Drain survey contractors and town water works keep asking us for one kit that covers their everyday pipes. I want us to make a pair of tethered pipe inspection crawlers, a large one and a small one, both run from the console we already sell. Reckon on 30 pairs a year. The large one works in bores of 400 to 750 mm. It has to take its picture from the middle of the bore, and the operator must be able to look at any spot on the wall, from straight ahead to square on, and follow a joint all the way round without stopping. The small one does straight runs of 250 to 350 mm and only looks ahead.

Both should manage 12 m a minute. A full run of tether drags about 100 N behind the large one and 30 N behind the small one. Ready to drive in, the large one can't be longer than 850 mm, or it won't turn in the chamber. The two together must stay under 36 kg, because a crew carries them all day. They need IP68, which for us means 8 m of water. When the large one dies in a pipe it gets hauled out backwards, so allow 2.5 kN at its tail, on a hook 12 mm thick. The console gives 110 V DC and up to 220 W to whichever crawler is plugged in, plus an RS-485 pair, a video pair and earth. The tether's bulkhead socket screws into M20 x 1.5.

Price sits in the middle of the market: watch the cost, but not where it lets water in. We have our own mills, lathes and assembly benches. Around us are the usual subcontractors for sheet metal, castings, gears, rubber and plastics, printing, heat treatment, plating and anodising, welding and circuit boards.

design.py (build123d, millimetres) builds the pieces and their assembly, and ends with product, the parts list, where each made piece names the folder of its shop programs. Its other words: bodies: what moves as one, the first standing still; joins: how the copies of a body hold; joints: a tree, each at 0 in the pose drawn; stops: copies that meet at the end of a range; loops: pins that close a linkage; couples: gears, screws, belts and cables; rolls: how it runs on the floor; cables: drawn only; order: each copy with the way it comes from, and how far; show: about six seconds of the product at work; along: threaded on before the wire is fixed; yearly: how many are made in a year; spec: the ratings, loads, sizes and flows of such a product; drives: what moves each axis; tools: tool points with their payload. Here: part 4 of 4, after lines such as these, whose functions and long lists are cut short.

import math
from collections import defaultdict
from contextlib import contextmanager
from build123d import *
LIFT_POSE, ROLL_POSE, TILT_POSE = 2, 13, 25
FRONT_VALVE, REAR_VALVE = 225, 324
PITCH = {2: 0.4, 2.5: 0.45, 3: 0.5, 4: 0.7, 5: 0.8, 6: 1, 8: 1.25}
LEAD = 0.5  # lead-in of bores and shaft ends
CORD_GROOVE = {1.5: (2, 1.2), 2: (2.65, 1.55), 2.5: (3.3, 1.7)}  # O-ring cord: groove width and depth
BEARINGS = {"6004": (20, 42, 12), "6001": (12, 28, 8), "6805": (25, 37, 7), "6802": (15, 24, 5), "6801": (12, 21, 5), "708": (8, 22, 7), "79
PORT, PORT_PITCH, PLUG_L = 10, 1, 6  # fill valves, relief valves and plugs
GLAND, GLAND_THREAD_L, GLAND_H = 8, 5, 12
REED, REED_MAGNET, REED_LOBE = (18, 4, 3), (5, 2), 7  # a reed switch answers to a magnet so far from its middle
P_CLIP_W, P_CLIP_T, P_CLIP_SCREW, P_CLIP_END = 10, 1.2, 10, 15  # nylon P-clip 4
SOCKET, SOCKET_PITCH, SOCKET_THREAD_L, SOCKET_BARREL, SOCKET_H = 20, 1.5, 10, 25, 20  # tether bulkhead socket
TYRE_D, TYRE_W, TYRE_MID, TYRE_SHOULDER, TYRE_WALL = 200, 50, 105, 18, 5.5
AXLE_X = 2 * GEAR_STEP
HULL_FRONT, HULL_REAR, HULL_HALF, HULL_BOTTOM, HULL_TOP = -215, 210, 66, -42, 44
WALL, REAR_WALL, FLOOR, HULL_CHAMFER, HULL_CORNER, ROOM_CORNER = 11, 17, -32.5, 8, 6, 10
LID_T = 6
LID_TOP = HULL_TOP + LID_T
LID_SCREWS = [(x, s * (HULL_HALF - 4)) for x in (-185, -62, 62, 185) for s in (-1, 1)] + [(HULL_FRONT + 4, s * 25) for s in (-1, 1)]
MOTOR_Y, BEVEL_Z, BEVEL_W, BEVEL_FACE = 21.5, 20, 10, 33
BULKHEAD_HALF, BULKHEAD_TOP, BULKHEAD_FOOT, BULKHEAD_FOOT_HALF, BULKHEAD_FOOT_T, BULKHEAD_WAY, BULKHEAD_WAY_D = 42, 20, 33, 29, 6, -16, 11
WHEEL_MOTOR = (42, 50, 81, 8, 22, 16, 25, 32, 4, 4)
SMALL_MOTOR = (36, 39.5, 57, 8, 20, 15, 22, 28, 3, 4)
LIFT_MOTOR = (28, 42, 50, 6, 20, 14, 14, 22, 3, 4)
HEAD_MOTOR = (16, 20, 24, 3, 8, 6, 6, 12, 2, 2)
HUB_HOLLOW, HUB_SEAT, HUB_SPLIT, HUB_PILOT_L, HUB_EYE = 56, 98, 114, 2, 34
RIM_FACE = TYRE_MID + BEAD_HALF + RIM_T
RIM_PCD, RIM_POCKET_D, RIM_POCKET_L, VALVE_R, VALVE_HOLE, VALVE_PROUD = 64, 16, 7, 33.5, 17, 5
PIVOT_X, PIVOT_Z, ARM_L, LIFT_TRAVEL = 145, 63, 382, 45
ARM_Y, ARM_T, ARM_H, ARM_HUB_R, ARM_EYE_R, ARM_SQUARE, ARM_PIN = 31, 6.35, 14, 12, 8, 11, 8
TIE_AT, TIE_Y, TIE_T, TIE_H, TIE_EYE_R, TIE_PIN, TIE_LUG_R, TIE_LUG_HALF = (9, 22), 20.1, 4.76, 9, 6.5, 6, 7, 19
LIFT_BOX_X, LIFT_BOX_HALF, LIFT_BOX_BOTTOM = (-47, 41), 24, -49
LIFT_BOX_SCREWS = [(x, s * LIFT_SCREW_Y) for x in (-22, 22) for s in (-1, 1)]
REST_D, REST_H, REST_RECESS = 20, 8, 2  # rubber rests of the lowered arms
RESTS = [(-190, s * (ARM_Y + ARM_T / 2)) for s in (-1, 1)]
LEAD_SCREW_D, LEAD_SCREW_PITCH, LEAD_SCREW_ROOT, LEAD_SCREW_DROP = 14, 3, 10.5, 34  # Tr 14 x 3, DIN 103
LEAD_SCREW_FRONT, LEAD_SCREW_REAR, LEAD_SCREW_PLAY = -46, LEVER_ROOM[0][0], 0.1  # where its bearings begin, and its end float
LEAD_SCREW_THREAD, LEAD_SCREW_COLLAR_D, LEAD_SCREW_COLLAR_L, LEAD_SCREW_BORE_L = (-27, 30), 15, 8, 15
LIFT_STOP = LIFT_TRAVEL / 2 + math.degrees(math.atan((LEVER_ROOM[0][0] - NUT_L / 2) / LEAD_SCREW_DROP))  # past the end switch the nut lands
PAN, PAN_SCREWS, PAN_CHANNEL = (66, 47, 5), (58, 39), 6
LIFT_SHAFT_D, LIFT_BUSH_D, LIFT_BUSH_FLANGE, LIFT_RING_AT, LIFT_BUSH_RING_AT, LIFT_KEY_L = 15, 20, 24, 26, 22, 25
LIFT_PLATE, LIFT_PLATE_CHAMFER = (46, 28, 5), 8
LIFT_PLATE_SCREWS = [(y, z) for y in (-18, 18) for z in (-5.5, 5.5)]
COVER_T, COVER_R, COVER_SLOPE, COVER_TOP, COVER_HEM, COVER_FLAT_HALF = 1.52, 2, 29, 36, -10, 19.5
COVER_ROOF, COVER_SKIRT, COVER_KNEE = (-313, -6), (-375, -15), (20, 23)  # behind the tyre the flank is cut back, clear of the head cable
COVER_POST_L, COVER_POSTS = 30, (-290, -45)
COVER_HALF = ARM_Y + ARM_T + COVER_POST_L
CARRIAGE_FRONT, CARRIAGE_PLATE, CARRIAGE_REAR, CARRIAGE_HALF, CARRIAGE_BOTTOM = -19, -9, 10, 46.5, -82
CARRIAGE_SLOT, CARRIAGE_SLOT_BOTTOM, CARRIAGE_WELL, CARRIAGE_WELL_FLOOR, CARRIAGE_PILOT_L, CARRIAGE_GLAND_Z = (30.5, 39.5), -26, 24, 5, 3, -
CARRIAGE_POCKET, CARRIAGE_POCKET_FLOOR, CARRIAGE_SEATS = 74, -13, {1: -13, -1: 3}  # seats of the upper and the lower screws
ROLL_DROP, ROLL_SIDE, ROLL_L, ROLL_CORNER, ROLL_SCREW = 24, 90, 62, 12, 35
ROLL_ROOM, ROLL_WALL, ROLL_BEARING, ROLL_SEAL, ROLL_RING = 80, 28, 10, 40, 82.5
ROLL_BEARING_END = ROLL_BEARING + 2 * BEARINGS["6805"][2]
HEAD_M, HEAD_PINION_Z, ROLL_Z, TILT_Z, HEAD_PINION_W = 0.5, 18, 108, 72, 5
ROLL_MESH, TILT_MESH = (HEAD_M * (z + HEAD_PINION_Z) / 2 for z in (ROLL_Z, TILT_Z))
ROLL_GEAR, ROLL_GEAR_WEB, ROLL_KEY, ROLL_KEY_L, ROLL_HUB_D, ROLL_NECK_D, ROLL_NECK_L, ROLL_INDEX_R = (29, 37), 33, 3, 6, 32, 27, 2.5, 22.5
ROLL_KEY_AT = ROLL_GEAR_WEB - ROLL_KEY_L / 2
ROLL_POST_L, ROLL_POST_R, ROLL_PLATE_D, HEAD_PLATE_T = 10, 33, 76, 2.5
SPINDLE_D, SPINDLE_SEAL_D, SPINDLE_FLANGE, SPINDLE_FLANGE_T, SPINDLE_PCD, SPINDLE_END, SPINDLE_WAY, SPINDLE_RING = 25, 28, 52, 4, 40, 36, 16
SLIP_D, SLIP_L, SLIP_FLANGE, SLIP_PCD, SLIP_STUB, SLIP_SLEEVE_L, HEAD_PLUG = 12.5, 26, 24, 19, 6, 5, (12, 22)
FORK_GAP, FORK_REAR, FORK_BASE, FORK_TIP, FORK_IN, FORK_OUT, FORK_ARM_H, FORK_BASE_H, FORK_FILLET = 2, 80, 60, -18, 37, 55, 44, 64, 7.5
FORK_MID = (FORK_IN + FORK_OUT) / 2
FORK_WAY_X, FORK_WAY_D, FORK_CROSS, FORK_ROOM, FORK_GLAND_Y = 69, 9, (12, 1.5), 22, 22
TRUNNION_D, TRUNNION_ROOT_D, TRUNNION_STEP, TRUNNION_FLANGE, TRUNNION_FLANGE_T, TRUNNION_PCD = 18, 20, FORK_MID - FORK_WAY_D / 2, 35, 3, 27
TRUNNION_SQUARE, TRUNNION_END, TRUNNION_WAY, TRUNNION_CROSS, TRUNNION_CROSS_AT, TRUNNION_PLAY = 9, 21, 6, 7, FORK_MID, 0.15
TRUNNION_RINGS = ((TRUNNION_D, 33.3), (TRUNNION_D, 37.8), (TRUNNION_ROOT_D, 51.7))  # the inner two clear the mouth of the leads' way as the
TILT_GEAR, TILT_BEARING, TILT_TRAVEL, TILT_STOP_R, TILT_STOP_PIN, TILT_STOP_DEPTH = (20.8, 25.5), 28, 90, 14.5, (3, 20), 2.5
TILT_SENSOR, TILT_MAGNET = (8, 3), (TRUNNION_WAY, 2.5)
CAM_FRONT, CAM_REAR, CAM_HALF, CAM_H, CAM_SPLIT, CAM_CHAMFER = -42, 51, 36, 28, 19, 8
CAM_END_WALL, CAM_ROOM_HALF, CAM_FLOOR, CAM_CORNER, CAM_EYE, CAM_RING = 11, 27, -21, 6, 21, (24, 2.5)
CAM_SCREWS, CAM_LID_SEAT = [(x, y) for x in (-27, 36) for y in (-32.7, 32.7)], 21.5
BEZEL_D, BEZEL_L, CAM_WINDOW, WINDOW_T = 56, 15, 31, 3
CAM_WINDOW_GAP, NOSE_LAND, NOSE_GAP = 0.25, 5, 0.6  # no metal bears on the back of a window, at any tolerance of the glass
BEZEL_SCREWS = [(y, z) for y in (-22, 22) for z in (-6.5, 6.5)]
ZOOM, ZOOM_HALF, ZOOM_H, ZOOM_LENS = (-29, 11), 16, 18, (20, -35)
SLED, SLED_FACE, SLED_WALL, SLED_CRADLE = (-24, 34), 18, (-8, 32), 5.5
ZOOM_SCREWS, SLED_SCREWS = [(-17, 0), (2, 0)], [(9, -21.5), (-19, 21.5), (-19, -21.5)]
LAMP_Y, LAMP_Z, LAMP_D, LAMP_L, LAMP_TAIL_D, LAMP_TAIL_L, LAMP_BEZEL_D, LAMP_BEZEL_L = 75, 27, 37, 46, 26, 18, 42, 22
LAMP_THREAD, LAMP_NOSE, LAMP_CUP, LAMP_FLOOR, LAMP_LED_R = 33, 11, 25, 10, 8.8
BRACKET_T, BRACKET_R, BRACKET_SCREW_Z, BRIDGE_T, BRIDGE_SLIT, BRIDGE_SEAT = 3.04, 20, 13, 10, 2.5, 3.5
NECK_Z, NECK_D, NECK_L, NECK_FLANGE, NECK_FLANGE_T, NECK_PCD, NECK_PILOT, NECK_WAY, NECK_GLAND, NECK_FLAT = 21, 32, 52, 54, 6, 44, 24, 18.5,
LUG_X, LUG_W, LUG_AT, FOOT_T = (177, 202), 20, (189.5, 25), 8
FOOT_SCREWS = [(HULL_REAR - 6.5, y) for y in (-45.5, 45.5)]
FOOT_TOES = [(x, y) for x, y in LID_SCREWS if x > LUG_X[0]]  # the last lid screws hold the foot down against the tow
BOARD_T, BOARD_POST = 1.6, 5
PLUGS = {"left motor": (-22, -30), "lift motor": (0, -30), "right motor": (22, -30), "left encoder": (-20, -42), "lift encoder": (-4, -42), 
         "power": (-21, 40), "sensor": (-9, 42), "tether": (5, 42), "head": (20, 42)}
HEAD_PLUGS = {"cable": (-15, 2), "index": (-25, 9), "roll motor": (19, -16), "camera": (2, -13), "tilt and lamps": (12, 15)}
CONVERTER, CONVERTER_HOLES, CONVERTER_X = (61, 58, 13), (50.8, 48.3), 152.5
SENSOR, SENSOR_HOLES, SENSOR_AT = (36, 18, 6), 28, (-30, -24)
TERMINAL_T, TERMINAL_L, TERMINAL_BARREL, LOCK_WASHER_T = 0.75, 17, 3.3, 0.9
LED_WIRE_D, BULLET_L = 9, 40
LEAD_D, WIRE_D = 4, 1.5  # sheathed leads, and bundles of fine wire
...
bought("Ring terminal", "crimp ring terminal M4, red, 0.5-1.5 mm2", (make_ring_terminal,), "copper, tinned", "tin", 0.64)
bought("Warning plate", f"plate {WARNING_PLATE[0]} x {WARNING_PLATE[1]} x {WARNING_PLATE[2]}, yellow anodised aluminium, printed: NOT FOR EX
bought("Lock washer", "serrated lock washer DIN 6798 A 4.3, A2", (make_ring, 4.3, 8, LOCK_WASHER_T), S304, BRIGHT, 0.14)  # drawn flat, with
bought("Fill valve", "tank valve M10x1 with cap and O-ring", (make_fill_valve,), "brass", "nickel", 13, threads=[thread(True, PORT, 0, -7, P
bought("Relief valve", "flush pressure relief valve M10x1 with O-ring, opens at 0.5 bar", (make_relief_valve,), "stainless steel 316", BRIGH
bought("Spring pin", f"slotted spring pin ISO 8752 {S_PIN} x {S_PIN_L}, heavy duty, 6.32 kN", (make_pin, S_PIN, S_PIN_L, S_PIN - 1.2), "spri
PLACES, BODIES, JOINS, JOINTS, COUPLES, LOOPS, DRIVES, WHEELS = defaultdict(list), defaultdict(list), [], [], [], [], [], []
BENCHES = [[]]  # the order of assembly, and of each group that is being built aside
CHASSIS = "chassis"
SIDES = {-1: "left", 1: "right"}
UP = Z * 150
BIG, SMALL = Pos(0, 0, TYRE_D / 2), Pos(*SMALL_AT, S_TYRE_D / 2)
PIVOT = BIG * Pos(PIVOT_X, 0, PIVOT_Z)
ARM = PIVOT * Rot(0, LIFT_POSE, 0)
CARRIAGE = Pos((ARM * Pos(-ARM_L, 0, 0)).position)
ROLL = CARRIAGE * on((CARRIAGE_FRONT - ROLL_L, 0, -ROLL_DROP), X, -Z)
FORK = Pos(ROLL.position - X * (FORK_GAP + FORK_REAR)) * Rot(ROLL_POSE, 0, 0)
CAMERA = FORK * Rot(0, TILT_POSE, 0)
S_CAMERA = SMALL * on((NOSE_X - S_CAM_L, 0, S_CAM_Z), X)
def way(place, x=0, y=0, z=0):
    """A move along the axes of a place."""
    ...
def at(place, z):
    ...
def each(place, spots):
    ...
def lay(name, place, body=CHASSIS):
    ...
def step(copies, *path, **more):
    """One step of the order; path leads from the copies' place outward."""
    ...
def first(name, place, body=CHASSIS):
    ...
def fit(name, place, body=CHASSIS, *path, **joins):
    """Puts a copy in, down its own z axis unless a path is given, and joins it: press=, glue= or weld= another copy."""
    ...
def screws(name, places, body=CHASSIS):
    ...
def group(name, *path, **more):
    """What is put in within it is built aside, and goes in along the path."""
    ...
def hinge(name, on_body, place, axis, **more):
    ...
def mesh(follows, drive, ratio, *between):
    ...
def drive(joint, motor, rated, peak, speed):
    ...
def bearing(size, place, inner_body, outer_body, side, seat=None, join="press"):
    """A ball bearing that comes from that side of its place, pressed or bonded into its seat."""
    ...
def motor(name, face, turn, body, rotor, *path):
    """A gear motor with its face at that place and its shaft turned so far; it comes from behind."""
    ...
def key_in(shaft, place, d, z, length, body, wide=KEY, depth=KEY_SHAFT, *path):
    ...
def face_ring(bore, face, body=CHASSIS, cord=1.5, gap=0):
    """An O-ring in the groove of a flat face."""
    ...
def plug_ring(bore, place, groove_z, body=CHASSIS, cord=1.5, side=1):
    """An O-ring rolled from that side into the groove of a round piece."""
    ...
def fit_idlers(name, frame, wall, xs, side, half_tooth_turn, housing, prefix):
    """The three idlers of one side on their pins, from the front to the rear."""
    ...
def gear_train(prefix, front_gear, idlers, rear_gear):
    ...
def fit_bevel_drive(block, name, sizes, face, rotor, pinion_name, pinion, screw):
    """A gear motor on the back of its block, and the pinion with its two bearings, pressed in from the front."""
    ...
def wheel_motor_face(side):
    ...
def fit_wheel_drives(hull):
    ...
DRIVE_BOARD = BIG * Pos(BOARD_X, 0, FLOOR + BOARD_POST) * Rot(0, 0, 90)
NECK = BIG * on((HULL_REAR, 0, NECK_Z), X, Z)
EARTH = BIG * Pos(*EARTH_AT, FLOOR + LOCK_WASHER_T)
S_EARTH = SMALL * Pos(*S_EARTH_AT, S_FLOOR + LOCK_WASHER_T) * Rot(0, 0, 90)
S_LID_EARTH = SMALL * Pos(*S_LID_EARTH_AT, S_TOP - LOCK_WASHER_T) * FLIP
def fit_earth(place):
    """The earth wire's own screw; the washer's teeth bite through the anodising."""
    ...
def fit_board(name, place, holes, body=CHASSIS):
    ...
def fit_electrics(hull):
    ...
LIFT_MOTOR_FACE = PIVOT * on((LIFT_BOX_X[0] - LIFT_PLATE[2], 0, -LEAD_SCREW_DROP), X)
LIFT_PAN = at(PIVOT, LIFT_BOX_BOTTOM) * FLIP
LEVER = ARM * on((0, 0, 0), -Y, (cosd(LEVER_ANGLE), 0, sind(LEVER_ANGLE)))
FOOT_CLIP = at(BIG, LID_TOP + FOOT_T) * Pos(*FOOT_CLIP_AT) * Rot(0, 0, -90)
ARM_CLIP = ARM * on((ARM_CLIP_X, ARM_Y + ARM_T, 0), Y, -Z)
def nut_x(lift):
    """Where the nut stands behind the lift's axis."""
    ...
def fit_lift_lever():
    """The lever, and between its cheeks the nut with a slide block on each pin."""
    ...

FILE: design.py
def fit_lid():
    """The lid with the lift's gearbox, and the tow loop."""
    top, screw_place = at(BIG, HULL_TOP), PIVOT * on((0, 0, -LEAD_SCREW_DROP), X)
    fit(cord_ring("Hull seal", HULL_ROOM, 2), at(top, -CORD_GROOVE[2][1] / 2))
    with group("lid", UP):
        housing = first("Lift housing", PIVOT)
        rear_rings = bearing("708", at(screw_place, LEAD_SCREW_REAR), "lead screw", CHASSIS, -1, housing)  # takes the thrust of the head's weight
        with group("lid and seal", UP):
            lid = first("Lid", top)
            fit(cord_ring("Tower seal", TOWER_SEALED, 1.5), at(top, CORD_GROOVE[1.5][1] / 2), CHASSIS, Z * -20)
            for place in each(at(top, LID_T - REST_RECESS), RESTS):
                fit("Lift rest", place, glue=lid)
        screws(sunk_screw(4, 14), each(BIG * Pos(PIVOT_X, 0, LID_TOP), LIFT_BOX_SCREWS))
        with group("lift lever", -UP):
            nut = fit_lift_lever()
        with group("lift shaft", Y * -130):
            key_in(first("Lift shaft", LEVER, "lift"), LEVER, LIFT_SHAFT_D, 0, LIFT_KEY_L, "lift")
        for side in SIDES:  # the shaft's rings go on from its ends, and never pass the lever's keyway
            plug_ring(LIFT_SHAFT_D - 2.5, PIVOT * axle(0, side), LIFT_RING_AT - 1, "lift")
            with group(f"{SIDES[side]} lift bush", Y * 80 * side):
                JOINS.append([first("Lift bush", PIVOT * axle(0, side)), housing, "press"])
                plug_ring(LIFT_BUSH_D - 2.5, PIVOT * axle(0, side), LIFT_BUSH_RING_AT, side=-1)
        with group("lead screw", X * -100):  # its motor winds it through the nut
            first("Lift motor plate", LIFT_MOTOR_FACE)
            unit = motor("Lift motor", LIFT_MOTOR_FACE, 90, CHASSIS, "lead screw")
            screws(sunk_screw(3, 10), each(at(LIFT_MOTOR_FACE, LIFT_PLATE[2]), motor_screws(LIFT_MOTOR)))
            with group("lead screw and bearing", X * 80):  # pressed together on the bench, then slid on to the motor's shaft
                screw = first("Lead screw", turned := screw_place * Rot(0, 0, 90), "lead screw")
                front_rings = bearing("7901", at(screw_place, LEAD_SCREW_FRONT), "lead screw", CHASSIS, -1)  # takes the thrust when the arms are driven on to their rests
                JOINS.append([front_rings[0], screw, "press"])
            fit(set_screw(4, 5), turned * on((shaft_flat(LIFT_MOTOR) + 5, 0, LEAD_SCREW_FRONT + BEARINGS["7901"][2] + LEAD_SCREW_COLLAR_L / 2), X), "lead screw")
        JOINS.append([rear_rings[0], screw, "press"])
        screws(cap_screw(3, 10), each(LIFT_MOTOR_FACE * FLIP, LIFT_PLATE_SCREWS))
        pan = fit("Lift pan", LIFT_PAN)
        screws(cap_screw(3, 10), each(at(LIFT_PAN, PAN[2]), grid(PAN_SCREWS)))
        for end in (-1, 1):  # slid until they switch at the ends of the travel, then glued
            fit("Reed switch", LIFT_PAN * Pos(end * (nut_x(0) + REED_LOBE), 0, PAN[2] - REED[2]), glue=pan)
        step([tie := lay("Cable tie", BIG * on((REED_TIE_X, 0, PIVOT_Z - LEAD_SCREW_DROP), X, -Z))], in_place="tied")  # holds their leads taut between the bevel pinions
        JOINS.append([tie, unit[0], "tie"])
    screws(cap_screw(4, 14), each(at(BIG, LID_TOP), [spot for spot in LID_SCREWS if spot not in FOOT_TOES]))
    with group("tow loop", UP):
        foot = first("Loop foot", at(BIG, LID_TOP))
        fit("Tow loop", at(BIG, LID_TOP) * LOOP_SEAT, weld=foot)
    screws(cap_screw(6, 25), each(at(BIG, LID_TOP + FOOT_T), FOOT_SCREWS))
    screws(cap_screw(4, 20), each(at(BIG, LID_TOP + FOOT_T), FOOT_TOES))
    fit_clip(FOOT_CLIP, CHASSIS)
    hinge("lift", CHASSIS, PIVOT, Y, range=[-LIFT_POSE, LIFT_STOP - LIFT_POSE])
    mesh("lead screw", "lift nut", -360 / LEAD_SCREW_PITCH, screw, nut)
    drive("lift", unit, 32, 34, 2.5)  # at a thread friction of 0.17 the screw passes on three tenths; its bridge limits the peak


def fit_clip(place, body):
    fit("P-clip", place, body)
    fit(button_screw(4, 8), at(place, 2 * P_CLIP_T), body)


def fit_head_motor(face, turn, body, rotor, wall):
    """A head motor on a wall of its plate, with its pinion."""
    unit = motor("Head motor", face, turn, body, rotor)
    screws(sunk_screw(2, 5), each(at(face, wall), motor_screws(HEAD_MOTOR)), body)
    return unit, fit("Head pinion", face * Rot(0, 0, turn), rotor, glue=unit[1])  # anaerobic retaining compound, with activator: the gearhead bears no pressing


def fit_window(cap, place, body, board, thread, nose, floor, radius, collar=None):
    """The LED board in a nose, and the O-ring and the cap with its window that close it."""
    seat, (bore, groove) = at(place, -floor) * FLIP, nose_ring(thread, nose)
    fit(board, seat, body)
    screws(cap_screw(2, 6), each(seat, bolt_circle(2 * radius, 2, 0, BOARD_T)), body)
    if collar:
        fit(collar, at(seat, BOARD_T), body)
    plug_ring(bore, place, groove, body, side=-1)
    with group(f"{cap} {len(PLACES[cap]) + 1}", way(place, z=-60)):
        holder = first(cap, place, body)
        fit(window(thread - 2), at(place, -nose - NOSE_LAND - NOSE_GAP - WINDOW_T), body, glue=holder)


TILT_MOTOR_FACE = CAMERA * on((TILT_MESH, SLED_FACE, 0), Y)
TILT_SENSOR_FACE = CAMERA * on((0, SLED_FACE + HEAD_PLATE_T, 0), -Y)
BEZEL = CAMERA * on((CAM_FRONT, 0, 0), -X)


def fit_camera():
    """The camera in its fork, and the fork's spindle."""
    up, rear = way(CAMERA, z=90), way(FORK, x=1)
    fork = first("Fork", FORK, "head roll")
    with group("camera", rear * -120):
        body = first("Camera body", CAMERA, "head tilt")
        for side in SIDES:
            bearing("6701", at(CAMERA * axle(0, side), TILT_BEARING), "head roll", "head tilt", 1, body, "glue")
        with group("sled", way(CAMERA, x=4.5), up):
            sled = first("Camera sled", CAMERA, "head tilt")
            fit("Tilt sensor", TILT_SENSOR_FACE, "head tilt", glue=sled)
            unit, pinion = fit_head_motor(TILT_MOTOR_FACE, 90 + TILT_POSE * TILT_Z / HEAD_PINION_Z, "head tilt", "tilt motor", HEAD_PLATE_T)
            fit("Zoom camera", CAMERA, "head tilt")
            screws(sunk_screw(3, 6), [CAMERA * on((x, y, CAM_FLOOR), -Z) for x, y in ZOOM_SCREWS], "head tilt")
        screws(cap_screw(2.5, 6), each(at(CAMERA, -ZOOM_H), SLED_SCREWS), "head tilt")
    gear = fit("Tilt gear", at(FORK * axle(0, 1), TILT_GEAR[0]), "head roll", way(CAMERA, x=-2, z=1), up)
    fit(dowel(*TILT_STOP_PIN), FORK * on((TILT_STOP_R, CAM_HALF - TILT_STOP_DEPTH + 0.5, 0), Y), "head roll", press=fork)
    for side, hand in SIDES.items():
        place = FORK * axle(0, side)
        with group(f"{hand} trunnion", way(place, z=70)):
            trunnion = first("Trunnion", place, "head roll")
            if side < 0:  # the bush keeps the twisting wires off the drilled edges
                fit(wire_bush(TRUNNION_WAY, 21), at(place, TRUNNION_CROSS_AT - TRUNNION_CROSS / 2) * FLIP, "head roll", glue=trunnion)
            else:
                fit("Tilt magnet", at(place, TRUNNION_END + TILT_MAGNET[1]) * FLIP, "head roll", glue=trunnion)
            for land, z in reversed(TRUNNION_RINGS):
                plug_ring(land - 2.5, place, z, "head roll", side=-1)
        screws(sunk_screw(3, 8), each(at(place, FORK_OUT + TRUNNION_FLANGE_T), bolt_circle(TRUNNION_PCD)), "head roll")
        fit(plug(PORT, PORT_PITCH), at(place, FORK_OUT + TRUNNION_FLANGE_T), "head roll")
    fit(cord_ring("Camera seal", CAM_ROOM, 1.5), at(CAMERA, CAM_SPLIT - CORD_GROOVE[1.5][1] / 2), "head tilt")
    fit("Camera lid", CAMERA, "head tilt", way(FORK, z=80))
    screws(cap_screw(3, 8), each(at(CAMERA, CAM_LID_SEAT), CAM_SCREWS), "head tilt")
    face_ring(CAM_RING[0], BEZEL, "head tilt", CAM_RING[1], CAM_WINDOW_GAP)
    fit(window(CAM_WINDOW), at(BEZEL, CAM_WINDOW_GAP), "head tilt")
    fit("Camera bezel", BEZEL, "head tilt")
    screws(cap_screw(3, 16), each(at(BEZEL, BEZEL_L - 5), BEZEL_SCREWS), "head tilt")
    for place, d, pitch, _, _ in fork_ways():
        fit("Gland" if d == GLAND else plug(d, pitch), FORK * place, "head roll")
    spindle_place = ROLL * Rot(0, 0, ROLL_POSE)
    with group("spindle", X * 60):
        spindle = first("Roll spindle", spindle_place, "head roll")
        face_ring(SPINDLE_RING, at(spindle_place, -FORK_GAP - SPINDLE_FLANGE_T) * FLIP, "head roll")
    screws(sunk_screw(4, 12), each(at(spindle_place, -FORK_GAP), bolt_circle(SPINDLE_PCD)), "head roll")
    hinge("head tilt", "head roll", FORK, way(FORK, y=1), range=[-TILT_TRAVEL - TILT_POSE, TILT_TRAVEL - TILT_POSE])
    mesh("tilt motor", "head tilt", TILT_Z / HEAD_PINION_Z, pinion, gear)
    drive("head tilt", unit, 0.65, 1, 45)
    return spindle, spindle_place


def lamp_place(side, level):
    return FORK * on((FORK_TIP, side * LAMP_Y, level * LAMP_Z), X)


def fit_lamps():
    for side, hand in SIDES.items():
        bracket, bridge = FORK * on((FORK_TIP, side * LAMP_Y, 0), -X, Y * side), FORK * on((FORK_TIP + LAMP_L, side * LAMP_Y, 0), X, Z * -side)
        with group(f"{hand} lamps", way(FORK, y=side * 80)):
            first("Lamp bracket", bracket, "head roll")
            lamps = []
            for level in (-1, 1):
                lamps.append(fit("Lamp body", lamp_place(side, level), "head roll"))
                fit_window("Lamp bezel", lamp_place(side, level), "head roll", "Lamp board", LAMP_THREAD, LAMP_NOSE, LAMP_FLOOR, LAMP_LED_R)
            clamp = fit("Lamp bridge", bridge, "head roll")
            fit(cap_screw(3, 25), bridge * on((0, LAMP_D / 2 - BRIDGE_SEAT, BRIDGE_T / 2), Y), "head roll")
            JOINS.extend([clamp, lamp, "clamp"] for lamp in lamps)
            for level in (-1, 1):
                fit("Gland", at(lamp_place(side, level), LAMP_L + LAMP_TAIL_L), "head roll")
        screws(button_screw(4, 10), each(at(bracket, BRACKET_T), [(FORK_MID - LAMP_Y, z) for z in (-BRACKET_SCREW_Z, BRACKET_SCREW_Z)]), "head roll")


ROLL_PLATE = at(ROLL, ROLL_WALL + ROLL_POST_L)
ROLL_MOTOR_FACE = ROLL_PLATE * on((ROLL_MESH, 0, HEAD_PLATE_T), -Z, -X)
ROLL_INDEX = ROLL_PLATE * Pos(-ROLL_INDEX_R, -REED_LOBE, HEAD_PLATE_T) * Rot(0, 0, 90)
HEAD_BOARD = at(ROLL_PLATE, HEAD_PLATE_T + BOARD_POST)
CARRIAGE_GLAND = CARRIAGE * on((CARRIAGE_REAR, 0, CARRIAGE_GLAND_Z), X)


def fit_roll_drive(spindle, turning):
    with group("roll housing", X * 80):
        housing = first("Roll housing", ROLL, "carriage")
        rings = [bearing("6805", at(ROLL, z), "head roll", "carriage", 1, housing) for z in (ROLL_BEARING, ROLL_BEARING + BEARINGS["6805"][2])]
        fit(circlip(BEARINGS["6805"][1], -1), at(ROLL, ROLL_BEARING_END), "carriage")
        fit(shaft_seal(SPINDLE_SEAL_D, ROLL_SEAL), at(ROLL, LEAD), "carriage", X * -40, press=housing)
        screws(standoff(3, ROLL_POST_L), each(at(ROLL, ROLL_WALL), bolt_circle(2 * ROLL_POST_R, 3, 60)), "carriage")
    JOINS.extend([inner, spindle, "press"] for inner, _ in rings)
    key_in(spindle, turning, SPINDLE_D, ROLL_KEY_AT, ROLL_KEY_L, "head roll", ROLL_KEY, 1.8, way(turning, x=2), X * 80)
    gear = fit("Roll gear", turning, "head roll")
    fit(magnet(*REED_MAGNET), turning * Pos(-ROLL_INDEX_R, 0, ROLL_GEAR[1] - REED_MAGNET[1]), "head roll", glue=gear)
    fit(circlip(SPINDLE_D), at(turning, ROLL_GEAR_WEB), "head roll")
    fit("Head plug", turning, "head roll")  # joins the fork's harness to the slip ring's leads behind the spindle, and is pushed into it
    with group("roll plate", X * 80):
        plate = first("Roll plate", ROLL_PLATE, "carriage")
        unit, pinion = fit_head_motor(ROLL_MOTOR_FACE, 90 + ROLL_POSE * ROLL_Z / HEAD_PINION_Z, "carriage", "roll motor", HEAD_PLATE_T)
        back = at(ROLL_PLATE, HEAD_PLATE_T)
        step([lay("Slip ring", back, "carriage"), rotor := lay("Slip ring rotor", back, "head roll")], X * 40)
        screws(cap_screw(2.5, 4), each(back, bolt_circle(SLIP_PCD, 3, 60, 1.5)), "carriage")
        sleeve = fit("Rotor sleeve", at(ROLL, SPINDLE_END) * FLIP, "head roll", press=rotor)
        fit("Reed switch", ROLL_INDEX, "carriage", glue=plate)
    JOINS.append([sleeve, spindle, "press"])
    fit_board("Head board", HEAD_BOARD, bolt_circle(2 * ROLL_POST_R, 3, 60), "carriage")
    fit(plug(8, PITCH[8]), at(ROLL * VENT_PORT, -1), "carriage")
    face_ring(ROLL_RING, at(ROLL, ROLL_L), "carriage")
    fit("Carriage", CARRIAGE, "carriage", X * 80)
    for level, seat in CARRIAGE_SEATS.items():
        screws(cap_screw(4, seat - CARRIAGE_FRONT + 8), [CARRIAGE * on((seat, s * ROLL_SCREW, level * ROLL_SCREW - ROLL_DROP), X) for s in SIDES], "carriage")
    for name, side in (("Relief valve", -1), ("Fill valve", 1)):
        fit(name, CARRIAGE * carriage_port(side), "carriage")
    fit("Gland", CARRIAGE_GLAND, "carriage")
    hinge("head roll", "carriage", ROLL, X)
    mesh("roll motor", "head roll", ROLL_Z / HEAD_PINION_Z, pinion, gear)
    drive("head roll", unit, 1, 1.5, 30)


def fit_lift():
    """Arms, head, tie rods and cover."""
    for side, hand in SIDES.items():
        place = at(ARM * axle(0, side), ARM_Y)
        with group(f"{hand} arm", way(place, z=80)):
            arm = first("Lift arm", place, "lift")
            fit(flanged_bush(ARM_PIN, 7.5, 15), place * Pos(-ARM_L, 0, ARM_T), "lift", press=arm)
            screws(standoff(4, COVER_POST_L), each(place, [(x, 0, ARM_T) for x in COVER_POSTS]), "lift")
        fit(washer(5, 15, 1), at(place, ARM_T), "lift")
        fit(cap_screw(5, 10), at(place, ARM_T + 1), "lift")
    fit_clip(ARM_CLIP, "lift")
    with group("head", X * -120):
        spindle = fit_camera()
        fit_lamps()
        fit_roll_drive(*spindle)
    hinge("carriage", "lift", CARRIAGE, Y)
    for side, hand in SIDES.items():
        fit(shoulder_screw(ARM_PIN, 16, 6, 11, 13, 5.5), at(CARRIAGE * axle(0, side), CARRIAGE_SLOT[0]), "carriage")
        body, eye = f"{hand} tie rod", Pos(TIE_AT[0], 0, TIE_AT[1])
        place = at(PIVOT * eye * Rot(0, LIFT_POSE, 0) * axle(0, side), TIE_Y)
        with group(body, UP):
            rod = first("Tie rod", place, body)
            for x in (0, -ARM_L):
                fit(flanged_bush(TIE_PIN, 4, 12), place * Pos(x, 0) * FLIP, body, press=rod)
        for frame, holder in ((PIVOT, CHASSIS), (CARRIAGE, "carriage")):
            fit(shoulder_screw(TIE_PIN, 6, 5, 9.5, 10, 4.5), at(frame * eye * axle(0, side), TIE_LUG_HALF), holder)
        hinge(body, CHASSIS, place, Y)
        LOOPS.append({"between": [body, "carriage"], "at": (place * Pos(-ARM_L, 0)).position, "axis": Y})
    cover = fit("Cover", ARM, "lift")
    for side in SIDES:
        screws(button_screw(4, 8), [at(ARM * axle(x, side), COVER_HALF + COVER_T) for x in COVER_POSTS], "lift")
    fit("Warning plate", ARM * Pos(sum(COVER_ROOF) / 2, 0, COVER_TOP), "lift", glue=cover)


def fit_wheels():
    for side, hand in SIDES.items():
        for x, valve, body in ((-AXLE_X, FRONT_VALVE, f"{hand} front axle"), (AXLE_X, REAR_VALVE, f"{hand} rear axle")):
            place = BIG * axle(x, side, valve)
            with group(f"{body} wheel", way(place, z=70)):
                first("Wheel hub", place, body)
                step([tyre := lay("Air tyre", at(place, TYRE_MID), body), lay("Inner tube", at(place, TYRE_MID), body)], way(place, z=70))
                fit("Rim plate", place, body)
                screws(cap_screw(6, 16, BLACKENED), each(at(place, RIM_FACE - RIM_POCKET_L), bolt_circle(RIM_PCD)), body)
            fit(washer(6, 30, 1.5, BLACKENED), at(place, HUB_SPLIT + HUB_PILOT_L), body)
            fit(button_screw(6, 16, BLACKENED), at(place, HUB_SPLIT + HUB_PILOT_L + 1.5), body)
            WHEELS.append([body, tyre])


S_MOTOR_FACE = SMALL * on((S_MOTOR_X, S_MOTOR_Y, 0), X, Z)
SMALL_BOARD = SMALL * on((S_BOARD_X, 0, S_TOP - BOARD_POST), -Z, Y)
S_BLOCK = SMALL * down_tail(BLOCK_DOWN)
S_AXLES = {"small front axle": -S_AXLE_X, "small rear axle": S_AXLE_X}


def cross_pin(name, place, z, body, shaft):
    fit(name, place * on((0, S_PIN_L / 2, z), -Y), body, press=shaft)


def fit_small_drive(housing):
    idlers, shafts = fit_idlers("Small idler", SMALL, S_ROOM_HALF, S_IDLER_XS, 1, 0, housing, "small"), {}
    gears = [fit("Small axle gear", SMALL * axle(x, 1), body, Y * -9, UP) for body, x in S_AXLES.items()]
    with group("small motor", UP):
        bracket = first("Small bracket", Pos(S_MOTOR_FACE.position))
        for place in each(at(SMALL, S_FLOOR + S_FOOT_T), S_BRACKET_DOWELS):
            fit(dowel(*S_BRACKET_DOWEL), place * FLIP, press=bracket)
        unit, pinion = fit_bevel_drive(bracket, "Small motor", SMALL_MOTOR, S_MOTOR_FACE, "small motor", "Small bevel pinion", S_PINION, cap_screw(3, 28))
    screws(cap_screw(3, 10), each(at(SMALL, S_FLOOR + S_FOOT_T), S_BRACKET_SCREWS))
    bevel = fit("Small bevel wheel", at(SMALL * axle(S_AXLE_X, -1), -S_MOTOR_Y), "small rear axle", X * 9, UP)
    for body, x in S_AXLES.items():
        place = SMALL * axle(x, 1)
        shafts[body] = fit("Small axle", place, body, Y * 140)
        for z in (S_GEAR_PIN, -S_BEVEL_PIN) if x > 0 else (S_GEAR_PIN,):
            cross_pin("Spring pin", place, z, body, shafts[body])
        for side, hand in SIDES.items():
            fixed = SMALL * axle(x, side)
            fit(circlip(S_AXLE_D), at(fixed, S_BEARING - 1), body)
            with group(f"{body} {hand} carrier", way(fixed, z=70)):
                carrier = first("Small carrier", fixed)
                inner, _ = bearing("6001", at(fixed, S_BEARING), body, CHASSIS, -1, carrier)
                fit(shaft_seal(S_AXLE_D, S_SEAL), at(fixed, S_CARRIER_END - LEAD) * FLIP, CHASSIS, way(fixed, z=40), press=carrier)
                plug_ring(S_CARRIER_D - 2.5, fixed, S_HALF - 4.5, side=-1)
            JOINS.append([inner, shafts[body], "glue"])
            screws(sunk_screw(3, 10), each(at(fixed, S_HALF + S_CARRIER_FLANGE_T), bolt_circle(S_CARRIER_PCD)))
        hinge(body, CHASSIS, place, Y)
    gear_train("small", gears[0], idlers, gears[1])
    mesh("small motor", "small rear axle", -S_BEVEL_Z / BEVEL_Z, pinion, bevel)
    drive("small rear axle", unit, 5.5, 8, 180)
    return shafts


def fit_small_crawler():
    shafts = fit_small_drive(fit("Small body", SMALL))
    fit_earth(S_EARTH)
    fit("Gear guard", SMALL)
    screws(cap_screw(3, 8), each(at(SMALL, S_FLOOR + GUARD_FOOT_T), GUARD_SCREWS))
    fit("Relief valve", SMALL * on((NOSE_X, 0, (NOSE_BOTTOM + NOSE_TOP) / 2), -X))
    face_ring(NOSE_RING, SMALL * Pos(NOSE_WAY_X, 0, NOSE_TOP))
    with group("small camera", UP):
        housing = first("Small camera housing", S_CAMERA)
        fit("Bullet camera", at(S_CAMERA, -S_CAM_WALL), CHASSIS, X * 120, glue=housing)
        fit_window("Small camera cap", S_CAMERA, CHASSIS, "LED ring", S_CAM_THREAD, S_CAM_NOSE, S_CAM_FLOOR, S_LED_R, "Lens collar")
        with group("upright", X * 60):
            first("Upright", SMALL)
            face_ring(UPRIGHT_RING, at(S_CAMERA, S_CAM_L) * FLIP)
        screws(cap_screw(3, 20), each(at(S_CAMERA, S_CAM_L + UPRIGHT_T - 6), S_CAM_SCREWS))
        fit(plug(8, PITCH[8]), at(SMALL * PURGE_PORT, -1))
    screws(cap_screw(5, 30), [SMALL * on((NOSE_X + UPRIGHT_T / 2, s * UPRIGHT_SCREW_Y, NOSE_BOTTOM + 5), -Z) for s in SIDES])
    with group("socket block", way(S_BLOCK, z=60)):
        first("Socket block", S_BLOCK)
        face_ring(BLOCK_RING, S_BLOCK * FLIP)
    screws(cap_screw(4, 50), each(at(S_BLOCK, BLOCK_L - 4), grid((2 * BLOCK_SCREW,) * 2)))
    fit("Tether socket", at(S_BLOCK, BLOCK_L))
    fit(cord_ring("Small body seal", S_ROOM, 1.5), at(SMALL, S_TOP - CORD_GROOVE[1.5][1] / 2))
    with group("small lid", UP):
        lid = first("Small lid", at(SMALL, S_TOP))
        fit_earth(S_LID_EARTH)
        fit_board("Small board", SMALL_BOARD, grid(S_BOARD_HOLES))
        fit("Small converter", converter := SMALL * Pos(S_CONVERTER_X, 0, S_TOP) * FLIP)
        screws(cap_screw(3, 8), each(at(converter, 3), module_holes(S_CONVERTER_HOLES)))
        fit("Fill valve", SMALL * Pos(S_VALVE_X, 0, S_TOP + S_LID_T))
        fit("Warning plate", SMALL * Pos(0, 0, S_TOP + S_LID_T), glue=lid)
    screws(cap_screw(3, 10), each(at(SMALL, S_TOP + 3), S_LID_SCREWS))
    for body, x in S_AXLES.items():
        tyres = []
        for side, hand in SIDES.items():
            place = SMALL * axle(x, side)
            cross_pin(dowel(S_PIN, S_PIN_L), place, S_WHEEL_PIN, body, shafts[body])
            with group(f"{body} {hand} wheel", way(place, z=60)):
                disc = first("Wheel disc", place, body)
                tyres.append(fit("Toothed tyre", place, body, glue=disc))
            fit(sunk_screw(5, 12), at(place, S_DISC[1] + S_PAD_T), body)
        WHEELS.append([body, *tyres])


fit_wheel_drives(HULL := first("Hull", BIG))
fit_electrics(HULL)
fit_lid()
fit_lift()
fit_wheels()
fit_small_crawler()

def copies(name):
    make, *sizes = MAKERS[name]
    shape = make(*sizes)
    return [place * shape for place in PLACES[name]]


# ================================================================ Cables

def via(place, *spots, body=CHASSIS):
    return [(body, (place * Pos(*spot)).position) for spot in spots]


def cable(d, corners, finish="black rubber", radius=30):
    """A cable that runs straight from corner to corner and rounds each with that radius, or the largest that there is room for."""
    points = [point for _, point in corners]
    runs = [b - a for a, b in zip(points, points[1:])]
    turns = [0, *(math.tan(math.radians(a.get_angle(b)) / 2) for a, b in zip(runs, runs[1:])), 0]
    through = [[corners[0][0], points[0], runs[0].normalized()]]
    for k in range(1, len(runs)):
        bend = min(radius, *((runs[n].length - 0.3) / (turns[n] + turns[n + 1]) for n in (k - 1, k)))
        through += [[corners[k][0], points[k] + run.normalized() * (side * bend * turns[k]), run.normalized()] for side, run in ((-1, runs[k - 1]), (1, runs[k])) if turns[k] > 0.001 or side > 0]
    return {"d": d, "finish": finish, "through": through + [[corners[-1][0], points[-1], runs[-1].normalized()]]}


def to_plug(board, spot, high=20, aside=0, body=CHASSIS):
    """Down into an upright socket."""
    return via(board, *[(spot[0] + aside, spot[1], BOARD_T + z) for z in (high, 6)], body=body)


def to_end_plug(name, run, aside=0):
    """Along the small board into a socket at one of its ends."""
    x, y = S_PLUGS[name]
    return via(SMALL_BOARD, *[(x + aside, y + math.copysign(7 + reach, y), BOARD_T + 3) for reach in (run, -1)])


def from_motor(face, sizes, run, body=CHASSIS):
    x, _, z = motor_socket(sizes)
    return via(face, (x, 0, z), (x + run, 0, z), body=body)


def through_clip(place, before, after, body=CHASSIS):
    return via(place, *[(-P_CLIP_SCREW, y, P_CLIP_T + LEAD_D / 2) for y in (before, after)], body=body)


POLES = {-2: "red plastic", 2: "black plastic"}  # from the middle of a power plug


def earth_wire(run, terminal, lead=12):
    return cable(WIRE_D, run + via(terminal, *[(x, 0, TERMINAL_BARREL / 2) for x in (TERMINAL_L + lead, TERMINAL_L - 6)]), "green-yellow plastic", 5)


def hull_cables():
    pins, plug_at = NECK_L - SOCKET_THREAD_L, lambda name, high=20, aside=0: to_plug(DRIVE_BOARD, PLUGS[name], high, aside)
    tunnel = lambda y, z: via(BIG, (125, y, BULKHEAD_WAY + z), (-80, y, BULKHEAD_WAY + z))  # through the bulkhead and between the motors
    cables = [cable(3, via(NECK, (0, -5, pins), (-4, -5, -8)) + via(BIG, (191, 5.5, 14.5), (172, 12, -4), (172, 12, FLOOR + CONVERTER[2])))]
    cables.append(cable(3, via(NECK, (0, 4, pins), (-5, 4, 5)) + via(BIG, (192, -4, 13), (165, -2.3, -14)) + tunnel(-2.3, 2) + via(BIG, (-110, 0, 12), (-165, 6, 8)) + plug_at("tether", 32)))
    cables.append(earth_wire(via(NECK, (2, 6.5, pins), (0, 7, -REAR_WALL - 3.5)) + via(BIG, (189.5, -38, -8)), EARTH, 14))
    for aside, finish in POLES.items():
        start = via(BIG, (CONVERTER_X - CONVERTER[0] / 2, 0.65 * aside, FLOOR + CONVERTER[2] - 3), (112, 0.65 * aside, FLOOR + CONVERTER[2] - 3), (98, 0.65 * aside, BULKHEAD_WAY - 3))
        cables.append(cable(2, start + tunnel(0.65 * aside, -3)[1:] + via(BIG, (-108, aside - 10, 3), (-165, aside - 21, 3)) + plug_at("power", 29, aside), finish))
    for side, hand in SIDES.items():
        for d, name, high in ((2.5, "motor", 58), (2, "encoder", 55)):
            cables.append(cable(d, from_motor(wheel_motor_face(side), WHEEL_MOTOR, high - 47) + plug_at(f"{hand} {name}", high)))
    cables.append(cable(2, via(BIG, (SENSOR_AT[0] - SENSOR[0] / 2, SENSOR_AT[1], FLOOR + 4), (-88, -30, FLOOR + 4), (-98, -34, -2), (-165, -30, -2)) + plug_at("sensor", 24)))
    slack = lambda y, z: via(BIG, (-60, y, z), (-192, y, z), (-192, -y / 3, z), (-140, -y / 3, z))  # lets the lid be laid beside the hull
    for d, name, z in ((2, "lift motor", 39), (WIRE_D, "lift encoder", 36)):
        cables.append(cable(d, from_motor(LIFT_MOTOR_FACE, LIFT_MOTOR, 16) + slack(32, z) + plug_at(name, z + 26)))
    for end in (-1, 1):
        nose, y, z = end * (nut_x(0) + REED_LOBE) - REED[0] / 2, end * REED_LEAD_D / 2, PIVOT_Z - LEAD_SCREW_DROP - REED_LEAD_DROP
        past = [(x, y, PAN[2] + REED_LEAD_D) for x in (0, -PAN[0] / 2) if end > 0]  # the rear switch's lead passes under the front one
        reed = via(LIFT_PAN, (nose, y, PAN[2] - 1), *past, (LIFT_BOX_X[0], y, REED_LEAD_D))
        cables.append(cable(REED_LEAD_D, reed + via(BIG, (88, -y, z), (-10, -y, z), (-30, -4 - end, 33)) + slack(-30 - end, 33) + plug_at("lift ends", 59, end)))
    inside = plug_at("head", 36)[::-1] + via(BIG, (-112, 8, 14)) + tunnel(2.3, 1.5)[::-1] + via(BIG, (165, 1, -14), (190, 0.5, 13)) + via(NECK, (-6, 0, 4), (-6, 0, NECK_GLAND), (6.5, 0, NECK_GLAND))
    outside = via(NECK, (58, 0, NECK_GLAND)) + via(BIG, (222, 52, 76)) + through_clip(FOOT_CLIP, 18, -28)  # it bends where it crosses the lift's axis
    arm = via(ARM, (-30, 50, 10), body="lift") + through_clip(ARM_CLIP, -25, 18, "lift") + via(ARM, (-160, 5, 12), (-300, 0, 5), body="lift")
    return cables + [cable(LEAD_D, inside + outside + arm + via(CARRIAGE_GLAND, (0, 0, 32), (0, 0, -6), body="carriage"))]


def head_cables():
    plug_at = lambda name, high, aside=0: to_plug(HEAD_BOARD, HEAD_PLUGS[name], high, aside, "carriage")
    fixed = lambda place, *spots: via(place, *spots, body="carriage")
    cables = [cable(2, fixed(CARRIAGE_GLAND, (0, 0, -6), (0, 0, -14)) + fixed(HEAD_BOARD, (10, 9, 33), (10, -9, 33)) + plug_at("cable", 31))]
    for d, aside in ((WIRE_D, 2), (1, -4)):  # the roll motor's encoder, and its supply
        cables.append(cable(d, from_motor(ROLL_MOTOR_FACE, HEAD_MOTOR, 8, "carriage") + fixed(HEAD_BOARD, (13, -7, 20)) + plug_at("roll motor", 17, aside)))
    for name, y, turn in (("camera", -1, (2, -10.5)), ("tilt and lamps", 1, (10, 8))):
        cables.append(cable(WIRE_D, fixed(HEAD_BOARD, *[(0, y, SLIP_L - BOARD_POST + z) for z in (0, 6)], (*turn, SLIP_L - BOARD_POST + 6)) + plug_at(name, 12)))
    cables.append(cable(1, fixed(ROLL_INDEX, (REED[0] / 2, 0, 1.5)) + fixed(HEAD_BOARD, (-25, 30, -3.5), (-25, 30, 11.6)) + plug_at("index", 10), radius=3))
    root = FORK_REAR + FORK_GAP
    cables.append(cable(3, via(FORK, (root + HEAD_PLUG[1], 0, 0), (root + SPINDLE_END - SLIP_SLEEVE_L - LEAD, 0, 0), body="head roll")))
    spine = lambda z: via(FORK, (root, 0, z), (FORK_WAY_X, 0, z), (FORK_WAY_X, -FORK_MID, z), (0, -FORK_MID, z), body="head roll")
    inner = lambda *spots: via(CAMERA, *spots, body="head tilt")
    cables.append(cable(WIRE_D, spine(-1.7) + inner((0, -ZOOM_HALF, -1.7)), radius=5))  # supply, bus and video
    over = lambda z, y: inner((0, -ZOOM_HALF - 1.5, z), (8, -ZOOM_HALF - 1.5, 6 + z), (16, y, 12 + z))
    for d, z in ((WIRE_D, -0.2), (1, 1)):  # the tilt motor's encoder, and its supply
        cables.append(cable(d, spine(z) + over(z, -19.5) + inner((38, -22, 13 + z)) + from_motor(TILT_MOTOR_FACE, HEAD_MOTOR, 7, "head tilt")[::-1], radius=5))
    cables.append(cable(1, spine(1.9) + over(1.9, -14) + inner((16, ZOOM_HALF + 1, 10.5), (2, ZOOM_HALF + 1, 1.5)), radius=4))  # to the back of the tilt sensor
    for side in SIDES:
        for level, finish, loop in ((1, "#4aa8dc plastic", [(114, 75, 27), (92, 48, 62), (FORK_WAY_X, FORK_GLAND_Y, 72)]), (-1, "black rubber", [(76, 75, 27), (78, 55, 60), (FORK_WAY_X, FORK_GLAND_Y, 60)])):
            corners = [(FORK_TIP - LAMP_FLOOR, LAMP_Y, LAMP_Z), *loop, (FORK_WAY_X, FORK_GLAND_Y, 10)]
            cables.append(cable(LEAD_D, via(FORK, *[(x, side * y, level * z) for x, y, z in corners], body="head roll"), finish, 30 if level > 0 else 18))
            tail = [corners[-1], (FORK_WAY_X, FORK_GLAND_Y, 3), (FORK_WAY_X, 2, 3), (root, 2, 3)]
            cables.append(cable(1, via(FORK, *[(x, side * y, level * z) for x, y, z in tail], body="head roll"), radius=4))
    return cables


def small_cables():
    level, (front, rear) = S_TOP - BOARD_POST - BOARD_T - 3, (S_CONVERTER_X + s * S_CONVERTER[0] / 2 for s in (-1, 1))
    pigtail = lambda y, depth=31: via(S_BLOCK, (y, 0, BLOCK_L - SOCKET_THREAD_L), (y, 0, -depth))
    cables = [cable(2, pigtail(0, 40) + via(SMALL, (107, 9, 8), (109, 9, level), (rear, 9, level))),
              cable(2, pigtail(3, 39) + via(SMALL, (107.5, 17, 0), (107.5, 17, level)) + to_end_plug("tether", 30), radius=7)]
    cables += [cable(WIRE_D, via(SMALL, (front, S_PLUGS["power"][0] + aside, level)) + to_end_plug("power", 0, 0.6 * aside)[1:], finish) for aside, finish in POLES.items()]
    cables.append(earth_wire(pigtail(1, 41) + via(S_EARTH, (TERMINAL_L + 12, 2, 16)), S_EARTH))
    cables.append(earth_wire(pigtail(-3, 39) + via(SMALL, (107, -19, 4)), S_LID_EARTH, 14))
    for d, name in ((2, "motor"), (WIRE_D, "encoder")):
        cables.append(cable(d, from_motor(S_MOTOR_FACE, SMALL_MOTOR, 6)[:1] + via(SMALL, (GUARD_WAY[0], GUARD_WAY[1], level)) + (to_end_plug(name, 7) if name == "encoder" else to_end_plug(name, 0)[1:])))
    way_z = (NOSE_BOTTOM + NOSE_TOP) / 2
    nose = lambda y: to_end_plug("camera", 15)[::-1] + via(SMALL, (-107, y + 8, level), (-106, y, way_z), (NOSE_WAY_X, y, way_z))
    cables.append(cable(2, nose(1) + via(SMALL, (NOSE_WAY_X, 1, S_CAM_Z)) + via(S_CAMERA, (0, 0, BULLET_L - S_CAM_WALL)), radius=7))
    ring = via(S_CAMERA, (0, -6, S_CAM_L), (0, -S_LED_WIRE_R, BULLET_L + 6), (0, -S_LED_WIRE_R, -S_CAM_FLOOR))
    return cables + [cable(WIRE_D, nose(-1) + via(SMALL, (NOSE_WAY_X, -1, S_CAM_Z - 6)) + ring, radius=6)]


if __name__ == "__main__":
    assembly = Compound(children=[
        *copies("Hull"),  # Hull
        *copies("Idler pin"),  # Idler pin
        *copies("O-ring 9.5x1.5"),  # O-ring 9.5x1.5
        *copies("Idler gear"),  # Idler gear
        *copies("Bush 10x9"),  # Bush 10x9
        *copies("Shaft circlip 10"),  # Shaft circlip 10
        *copies("Bearing carrier"),  # Bearing carrier
        *copies("Bearing 6004 inner ring"),  # Bearing 6004 inner ring
        *copies("Bearing 6004 outer ring"),  # Bearing 6004 outer ring
        *copies("Bore circlip 42"),  # Bore circlip 42
        *copies("Front axle"),  # Front axle
        *copies("Shaft circlip 20"),  # Shaft circlip 20
        *copies("Shaft seal 20x35"),  # Shaft seal 20x35
        *copies("O-ring 49x2"),  # O-ring 49x2
        *copies("Key 5x12"),  # Key 5x12
        *copies("Key 5x14"),  # Key 5x14
        *copies("Cap screw M5x12"),  # Cap screw M5x12
        *copies("Axle gear"),  # Axle gear
        *copies("Rear axle"),  # Rear axle
        *copies("Key 5x25"),  # Key 5x25
        *copies("Bevel wheel"),  # Bevel wheel
        *copies("Shaft circlip 17"),  # Shaft circlip 17
        *copies("Sensor module"),  # Sensor module
        *copies("Cap screw M3x8"),  # Cap screw M3x8
        *copies("Converter"),  # Converter
        *copies("Motor bulkhead"),  # Motor bulkhead
        *copies("Wheel motor"),  # Wheel motor
        *copies("Wheel motor shaft"),  # Wheel motor shaft
        *copies("Cap screw M4x35"),  # Cap screw M4x35
        *copies("Bevel pinion"),  # Bevel pinion
        *copies("Bearing 6802 inner ring"),  # Bearing 6802 inner ring
        *copies("Bearing 6802 outer ring"),  # Bearing 6802 outer ring
        *copies("Spacer 15x13"),  # Spacer 15x13
        *copies("Dowel pin 4x12"),  # Dowel pin 4x12
        *copies("Cap screw M4x12"),  # Cap screw M4x12
        *copies("Hull guard"),  # Hull guard
        *copies("Lock washer"),  # Lock washer
        *copies("Ring terminal"),  # Ring terminal
        *copies("Cap screw M4x6"),  # Cap screw M4x6
        *copies("Gap pad"),  # Gap pad
        *copies("Standoff M3x5"),  # Standoff M3x5
        *copies("Drive board"),  # Drive board
        *copies("Cap screw M3x5"),  # Cap screw M3x5
        *copies("Tail neck"),  # Tail neck
        *copies("O-ring 21.5x1.5"),  # O-ring 21.5x1.5
        *copies("Cap screw M4x14"),  # Cap screw M4x14
        *copies("Gland"),  # Gland
        *copies("Tether socket"),  # Tether socket
        *copies("Socket cap"),  # Socket cap
        *copies("Fill valve"),  # Fill valve
        *copies("Relief valve"),  # Relief valve
        *copies("Hull seal"),  # Hull seal
        *copies("Lift housing"),  # Lift housing
        *copies("Bearing 708 inner ring"),  # Bearing 708 inner ring
        *copies("Bearing 708 outer ring"),  # Bearing 708 outer ring
        *copies("Lid"),  # Lid
        *copies("Tower seal"),  # Tower seal
        *copies("Lift rest"),  # Lift rest
        *copies("Countersunk screw M4x14"),  # Countersunk screw M4x14
        *copies("Lift lever"),  # Lift lever
        *copies("Lift nut"),  # Lift nut
        *copies("Magnet 5x2"),  # Magnet 5x2
        *copies("Slide block"),  # Slide block
        *copies("Shaft circlip 8"),  # Shaft circlip 8
        *copies("Lift shaft"),  # Lift shaft
        *copies("O-ring 12.5x1.5"),  # O-ring 12.5x1.5
        *copies("Lift bush"),  # Lift bush
        *copies("O-ring 17.5x1.5"),  # O-ring 17.5x1.5
        *copies("Lift motor plate"),  # Lift motor plate
        *copies("Lift motor"),  # Lift motor
        *copies("Lift motor shaft"),  # Lift motor shaft
        *copies("Countersunk screw M3x10"),  # Countersunk screw M3x10
        *copies("Bearing 7901 inner ring"),  # Bearing 7901 inner ring
        *copies("Bearing 7901 outer ring"),  # Bearing 7901 outer ring
        *copies("Lead screw"),  # Lead screw
        *copies("Set screw M4x5"),  # Set screw M4x5
        *copies("Cap screw M3x10"),  # Cap screw M3x10
        *copies("Lift pan"),  # Lift pan
        *copies("Reed switch"),  # Reed switch
        *copies("Cable tie"),  # Cable tie
        *copies("Loop foot"),  # Loop foot
        *copies("Tow loop"),  # Tow loop
        *copies("Cap screw M6x25"),  # Cap screw M6x25
        *copies("Cap screw M4x20"),  # Cap screw M4x20
        *copies("P-clip"),  # P-clip
        *copies("Button screw M4x8"),  # Button screw M4x8
        *copies("Lift arm"),  # Lift arm
        *copies("Bush 8x7.5"),  # Bush 8x7.5
        *copies("Standoff M4x30"),  # Standoff M4x30
        *copies("Washer M5x15"),  # Washer M5x15
        *copies("Cap screw M5x10"),  # Cap screw M5x10
        *copies("Fork"),  # Fork
        *copies("Camera body"),  # Camera body
        *copies("Bearing 6701 inner ring"),  # Bearing 6701 inner ring
        *copies("Bearing 6701 outer ring"),  # Bearing 6701 outer ring
        *copies("Camera sled"),  # Camera sled
        *copies("Tilt sensor"),  # Tilt sensor
        *copies("Head motor"),  # Head motor
        *copies("Head motor shaft"),  # Head motor shaft
        *copies("Countersunk screw M2x5"),  # Countersunk screw M2x5
        *copies("Head pinion"),  # Head pinion
        *copies("Zoom camera"),  # Zoom camera
        *copies("Countersunk screw M3x6"),  # Countersunk screw M3x6
        *copies("Cap screw M2.5x6"),  # Cap screw M2.5x6
        *copies("Tilt gear"),  # Tilt gear
        *copies("Dowel pin 3x20"),  # Dowel pin 3x20
        *copies("Trunnion"),  # Trunnion
        *copies("Wire bush 6"),  # Wire bush 6
        *copies("O-ring 15.5x1.5"),  # O-ring 15.5x1.5
        *copies("Countersunk screw M3x8"),  # Countersunk screw M3x8
        *copies("Plug M10"),  # Plug M10
        *copies("Tilt magnet"),  # Tilt magnet
        *copies("Camera seal"),  # Camera seal
        *copies("Camera lid"),  # Camera lid
        *copies("O-ring 24x2.5"),  # O-ring 24x2.5
        *copies("Window 31"),  # Window 31
        *copies("Camera bezel"),  # Camera bezel
        *copies("Cap screw M3x16"),  # Cap screw M3x16
        *copies("Plug M12"),  # Plug M12
        *copies("Roll spindle"),  # Roll spindle
        *copies("O-ring 24x1.5"),  # O-ring 24x1.5
        *copies("Countersunk screw M4x12"),  # Countersunk screw M4x12
        *copies("Lamp bracket"),  # Lamp bracket
        *copies("Lamp body"),  # Lamp body
        *copies("Lamp board"),  # Lamp board
        *copies("Cap screw M2x6"),  # Cap screw M2x6
        *copies("O-ring 28.5x1.5"),  # O-ring 28.5x1.5
        *copies("Lamp bezel"),  # Lamp bezel
        *copies("Lamp bridge"),  # Lamp bridge
        *copies("Cap screw M3x25"),  # Cap screw M3x25
        *copies("Button screw M4x10"),  # Button screw M4x10
        *copies("Roll housing"),  # Roll housing
        *copies("Bearing 6805 inner ring"),  # Bearing 6805 inner ring
        *copies("Bearing 6805 outer ring"),  # Bearing 6805 outer ring
        *copies("Bore circlip 37"),  # Bore circlip 37
        *copies("Shaft seal 28x40"),  # Shaft seal 28x40
        *copies("Standoff M3x10"),  # Standoff M3x10
        *copies("Key 3x6"),  # Key 3x6
        *copies("Roll gear"),  # Roll gear
        *copies("Shaft circlip 25"),  # Shaft circlip 25
        *copies("Head plug"),  # Head plug
        *copies("Roll plate"),  # Roll plate
        *copies("Slip ring"),  # Slip ring
        *copies("Slip ring rotor"),  # Slip ring rotor
        *copies("Cap screw M2.5x4"),  # Cap screw M2.5x4
        *copies("Rotor sleeve"),  # Rotor sleeve
        *copies("Head board"),  # Head board
        *copies("Plug M8"),  # Plug M8
        *copies("O-ring 82.5x1.5"),  # O-ring 82.5x1.5
        *copies("Carriage"),  # Carriage
        *copies("Cap screw M4x30"),  # Cap screw M4x30
        *copies("Shoulder screw 8x16"),  # Shoulder screw 8x16
        *copies("Tie rod"),  # Tie rod
        *copies("Bush 6x4"),  # Bush 6x4
        *copies("Shoulder screw 6x6"),  # Shoulder screw 6x6
        *copies("Cover"),  # Cover
        *copies("Warning plate"),  # Warning plate
        *copies("Wheel hub"),  # Wheel hub
        *copies("Air tyre"),  # Air tyre
        *copies("Inner tube"),  # Inner tube
        *copies("Rim plate"),  # Rim plate
        *copies("Black cap screw M6x16"),  # Black cap screw M6x16
        *copies("Washer M6x30"),  # Washer M6x30
        *copies("Button screw M6x16"),  # Button screw M6x16
        *copies("Small body"),  # Small body
        *copies("Small idler"),  # Small idler
        *copies("Small axle gear"),  # Small axle gear
        *copies("Small bracket"),  # Small bracket
        *copies("Dowel pin 3x10"),  # Dowel pin 3x10
        *copies("Small motor"),  # Small motor
        *copies("Small motor shaft"),  # Small motor shaft
        *copies("Cap screw M3x28"),  # Cap screw M3x28
        *copies("Small bevel pinion"),  # Small bevel pinion
        *copies("Bearing 6801 inner ring"),  # Bearing 6801 inner ring
        *copies("Bearing 6801 outer ring"),  # Bearing 6801 outer ring
        *copies("Spacer 12x7"),  # Spacer 12x7
        *copies("Small bevel wheel"),  # Small bevel wheel
        *copies("Small axle"),  # Small axle
        *copies("Spring pin"),  # Spring pin
        *copies("Shaft circlip 12"),  # Shaft circlip 12
        *copies("Small carrier"),  # Small carrier
        *copies("Bearing 6001 inner ring"),  # Bearing 6001 inner ring
        *copies("Bearing 6001 outer ring"),  # Bearing 6001 outer ring
        *copies("Shaft seal 12x22"),  # Shaft seal 12x22
        *copies("O-ring 33.5x1.5"),  # O-ring 33.5x1.5
        *copies("Gear guard"),  # Gear guard
        *copies("O-ring 10x1.5"),  # O-ring 10x1.5
        *copies("Small camera housing"),  # Small camera housing
        *copies("Bullet camera"),  # Bullet camera
        *copies("LED ring"),  # LED ring
        *copies("Lens collar"),  # Lens collar
        *copies("O-ring 43.5x1.5"),  # O-ring 43.5x1.5
        *copies("Small camera cap"),  # Small camera cap
        *copies("Window 46"),  # Window 46
        *copies("Upright"),  # Upright
        *copies("O-ring 33x1.5"),  # O-ring 33x1.5
        *copies("Cap screw M3x20"),  # Cap screw M3x20
        *copies("Cap screw M5x30"),  # Cap screw M5x30
        *copies("Socket block"),  # Socket block
        *copies("O-ring 22x1.5"),  # O-ring 22x1.5
        *copies("Cap screw M4x50"),  # Cap screw M4x50
        *copies("Small body seal"),  # Small body seal
        *copies("Small lid"),  # Small lid
        *copies("Small board"),  # Small board
        *copies("Small converter"),  # Small converter
        *copies("Wheel disc"),  # Wheel disc
        *copies("Toothed tyre"),  # Toothed tyre
        *copies("Countersunk screw M5x12"),  # Countersunk screw M5x12
    ])

product = {
    "name": "Pipe inspection crawlers, large and small",
    "yearly": 30,
    "pieces": PIECES,
    "bodies": BODIES,
    "joins": JOINS,  # bought bearings, bushes, seals, keys and pins are tight by their makers' tolerances, and drawn at their nominal sizes
    "joints": JOINTS,
    "stops": [{"joint": "lift", "at": -LIFT_POSE, "between": ["Lift arm-1", "Lift rest-1"]}, {"joint": "lift", "at": LIFT_STOP - LIFT_POSE, "between": ["Lift nut-1", "Lift housing-1"]},
              *({"joint": "head tilt", "at": end * TILT_TRAVEL - TILT_POSE, "between": ["Camera body-1", f"{dowel(*TILT_STOP_PIN)}-1"]} for end in (-1, 1))],
    "loops": LOOPS,
    "couples": COUPLES,
    "drives": DRIVES,
    "rolls": {"along": [-1, 0, 0], "wheels": WHEELS},
    "tools": [{"on": "Camera bezel-1", "at": at(BEZEL, BEZEL_L).position, "payload_kg": 0.2}],
    # 110 V DC, 2 A: from the console, whose stop button cuts it, by tether, socket and power pigtail to the fused converter.
    # RS-485 and video, a twisted pair each: by the socket's signal pigtail to the board's plug "tether". Video runs straight through the boards from the camera's balanced output.
    # Earth: from each socket's middle pin and shell by a green-yellow wire to a screw of its own in the floor, and by a second to one in the small crawler's lid.
    # 24 V, 10 A: from the converter by a red and a black wire to the drive board, fused there at 10 A. 5 V, 0.3 A: from each board's regulator to its controller, encoders and sensors.
    # Drive board: left and right wheels (2.8 A, limited to 3.5) and lift (limited to 0.49 A), their encoders, the lift's two end switches, of which the lower is its home, and the sensor module on the bus.
    # Head cable, six cores: 24 V behind a 1 A fuse of its own, ground, bus and video. Head board: roll and tilt (0.1 A, limited to 0.17), their encoders, the roll's index switch,
    # the tilt's absolute sensor, the lamps' dimmer (0.25 A), a pressure sensor and the end of the bus. Fourteen ways of the slip ring go on by the head plug, the fork's drillings and the near trunnion:
    # 24 V, 5 V, two grounds, lamps, tilt angle, and two each for tilt motor, encoder, bus and video.
    # Small crawler: 24 V, 4 A from its converter to the small board, fused there at 3 A: the motor (1.5 A, limited to 2.2) with its encoder, a pressure sensor and, behind a 0.5 A fuse, camera and LED ring.
    # Every bridge reports its current to its controller. No axis has a brake: the lead screw locks itself, and the bridges short the other motors at rest.
    "cables": hull_cables() + head_cables() + small_cables(),  # a lead or bundle of several cores is one line, and its plug is not drawn
    "order": BENCHES[0],  # set screws, shoulder screws and those of wheels, arms and motors get thread locker; gears, lead screw and seals get grease; shaft seals go on over a fitting sleeve; hulls and head are filled with dry gas to 0.3 bar
    "show": [
        {"light": True, "seconds": 0.2},
        {"move": {"roll": 350, "head roll": -ROLL_POSE, "head tilt": -TILT_POSE}, "seconds": 1.6},
        {"move": {"lift": 38}, "seconds": 1.3},
        {"move": {"head tilt": 55}, "seconds": 0.7},
        {"move": {"head roll": 360 - ROLL_POSE}, "seconds": 1.7},
        {"move": {"head tilt": 0, "lift": 0, "head roll": 360, "roll": 0}, "seconds": 1.5},
    ],
    "spec": {
        "grams": 32000,
        "volts": 110, "watts": 220, "ip": 68,
        "loads": [{"on": "Tow loop-1", "newtons": 2500, "way": [1, 0, 0]}],
    },
}
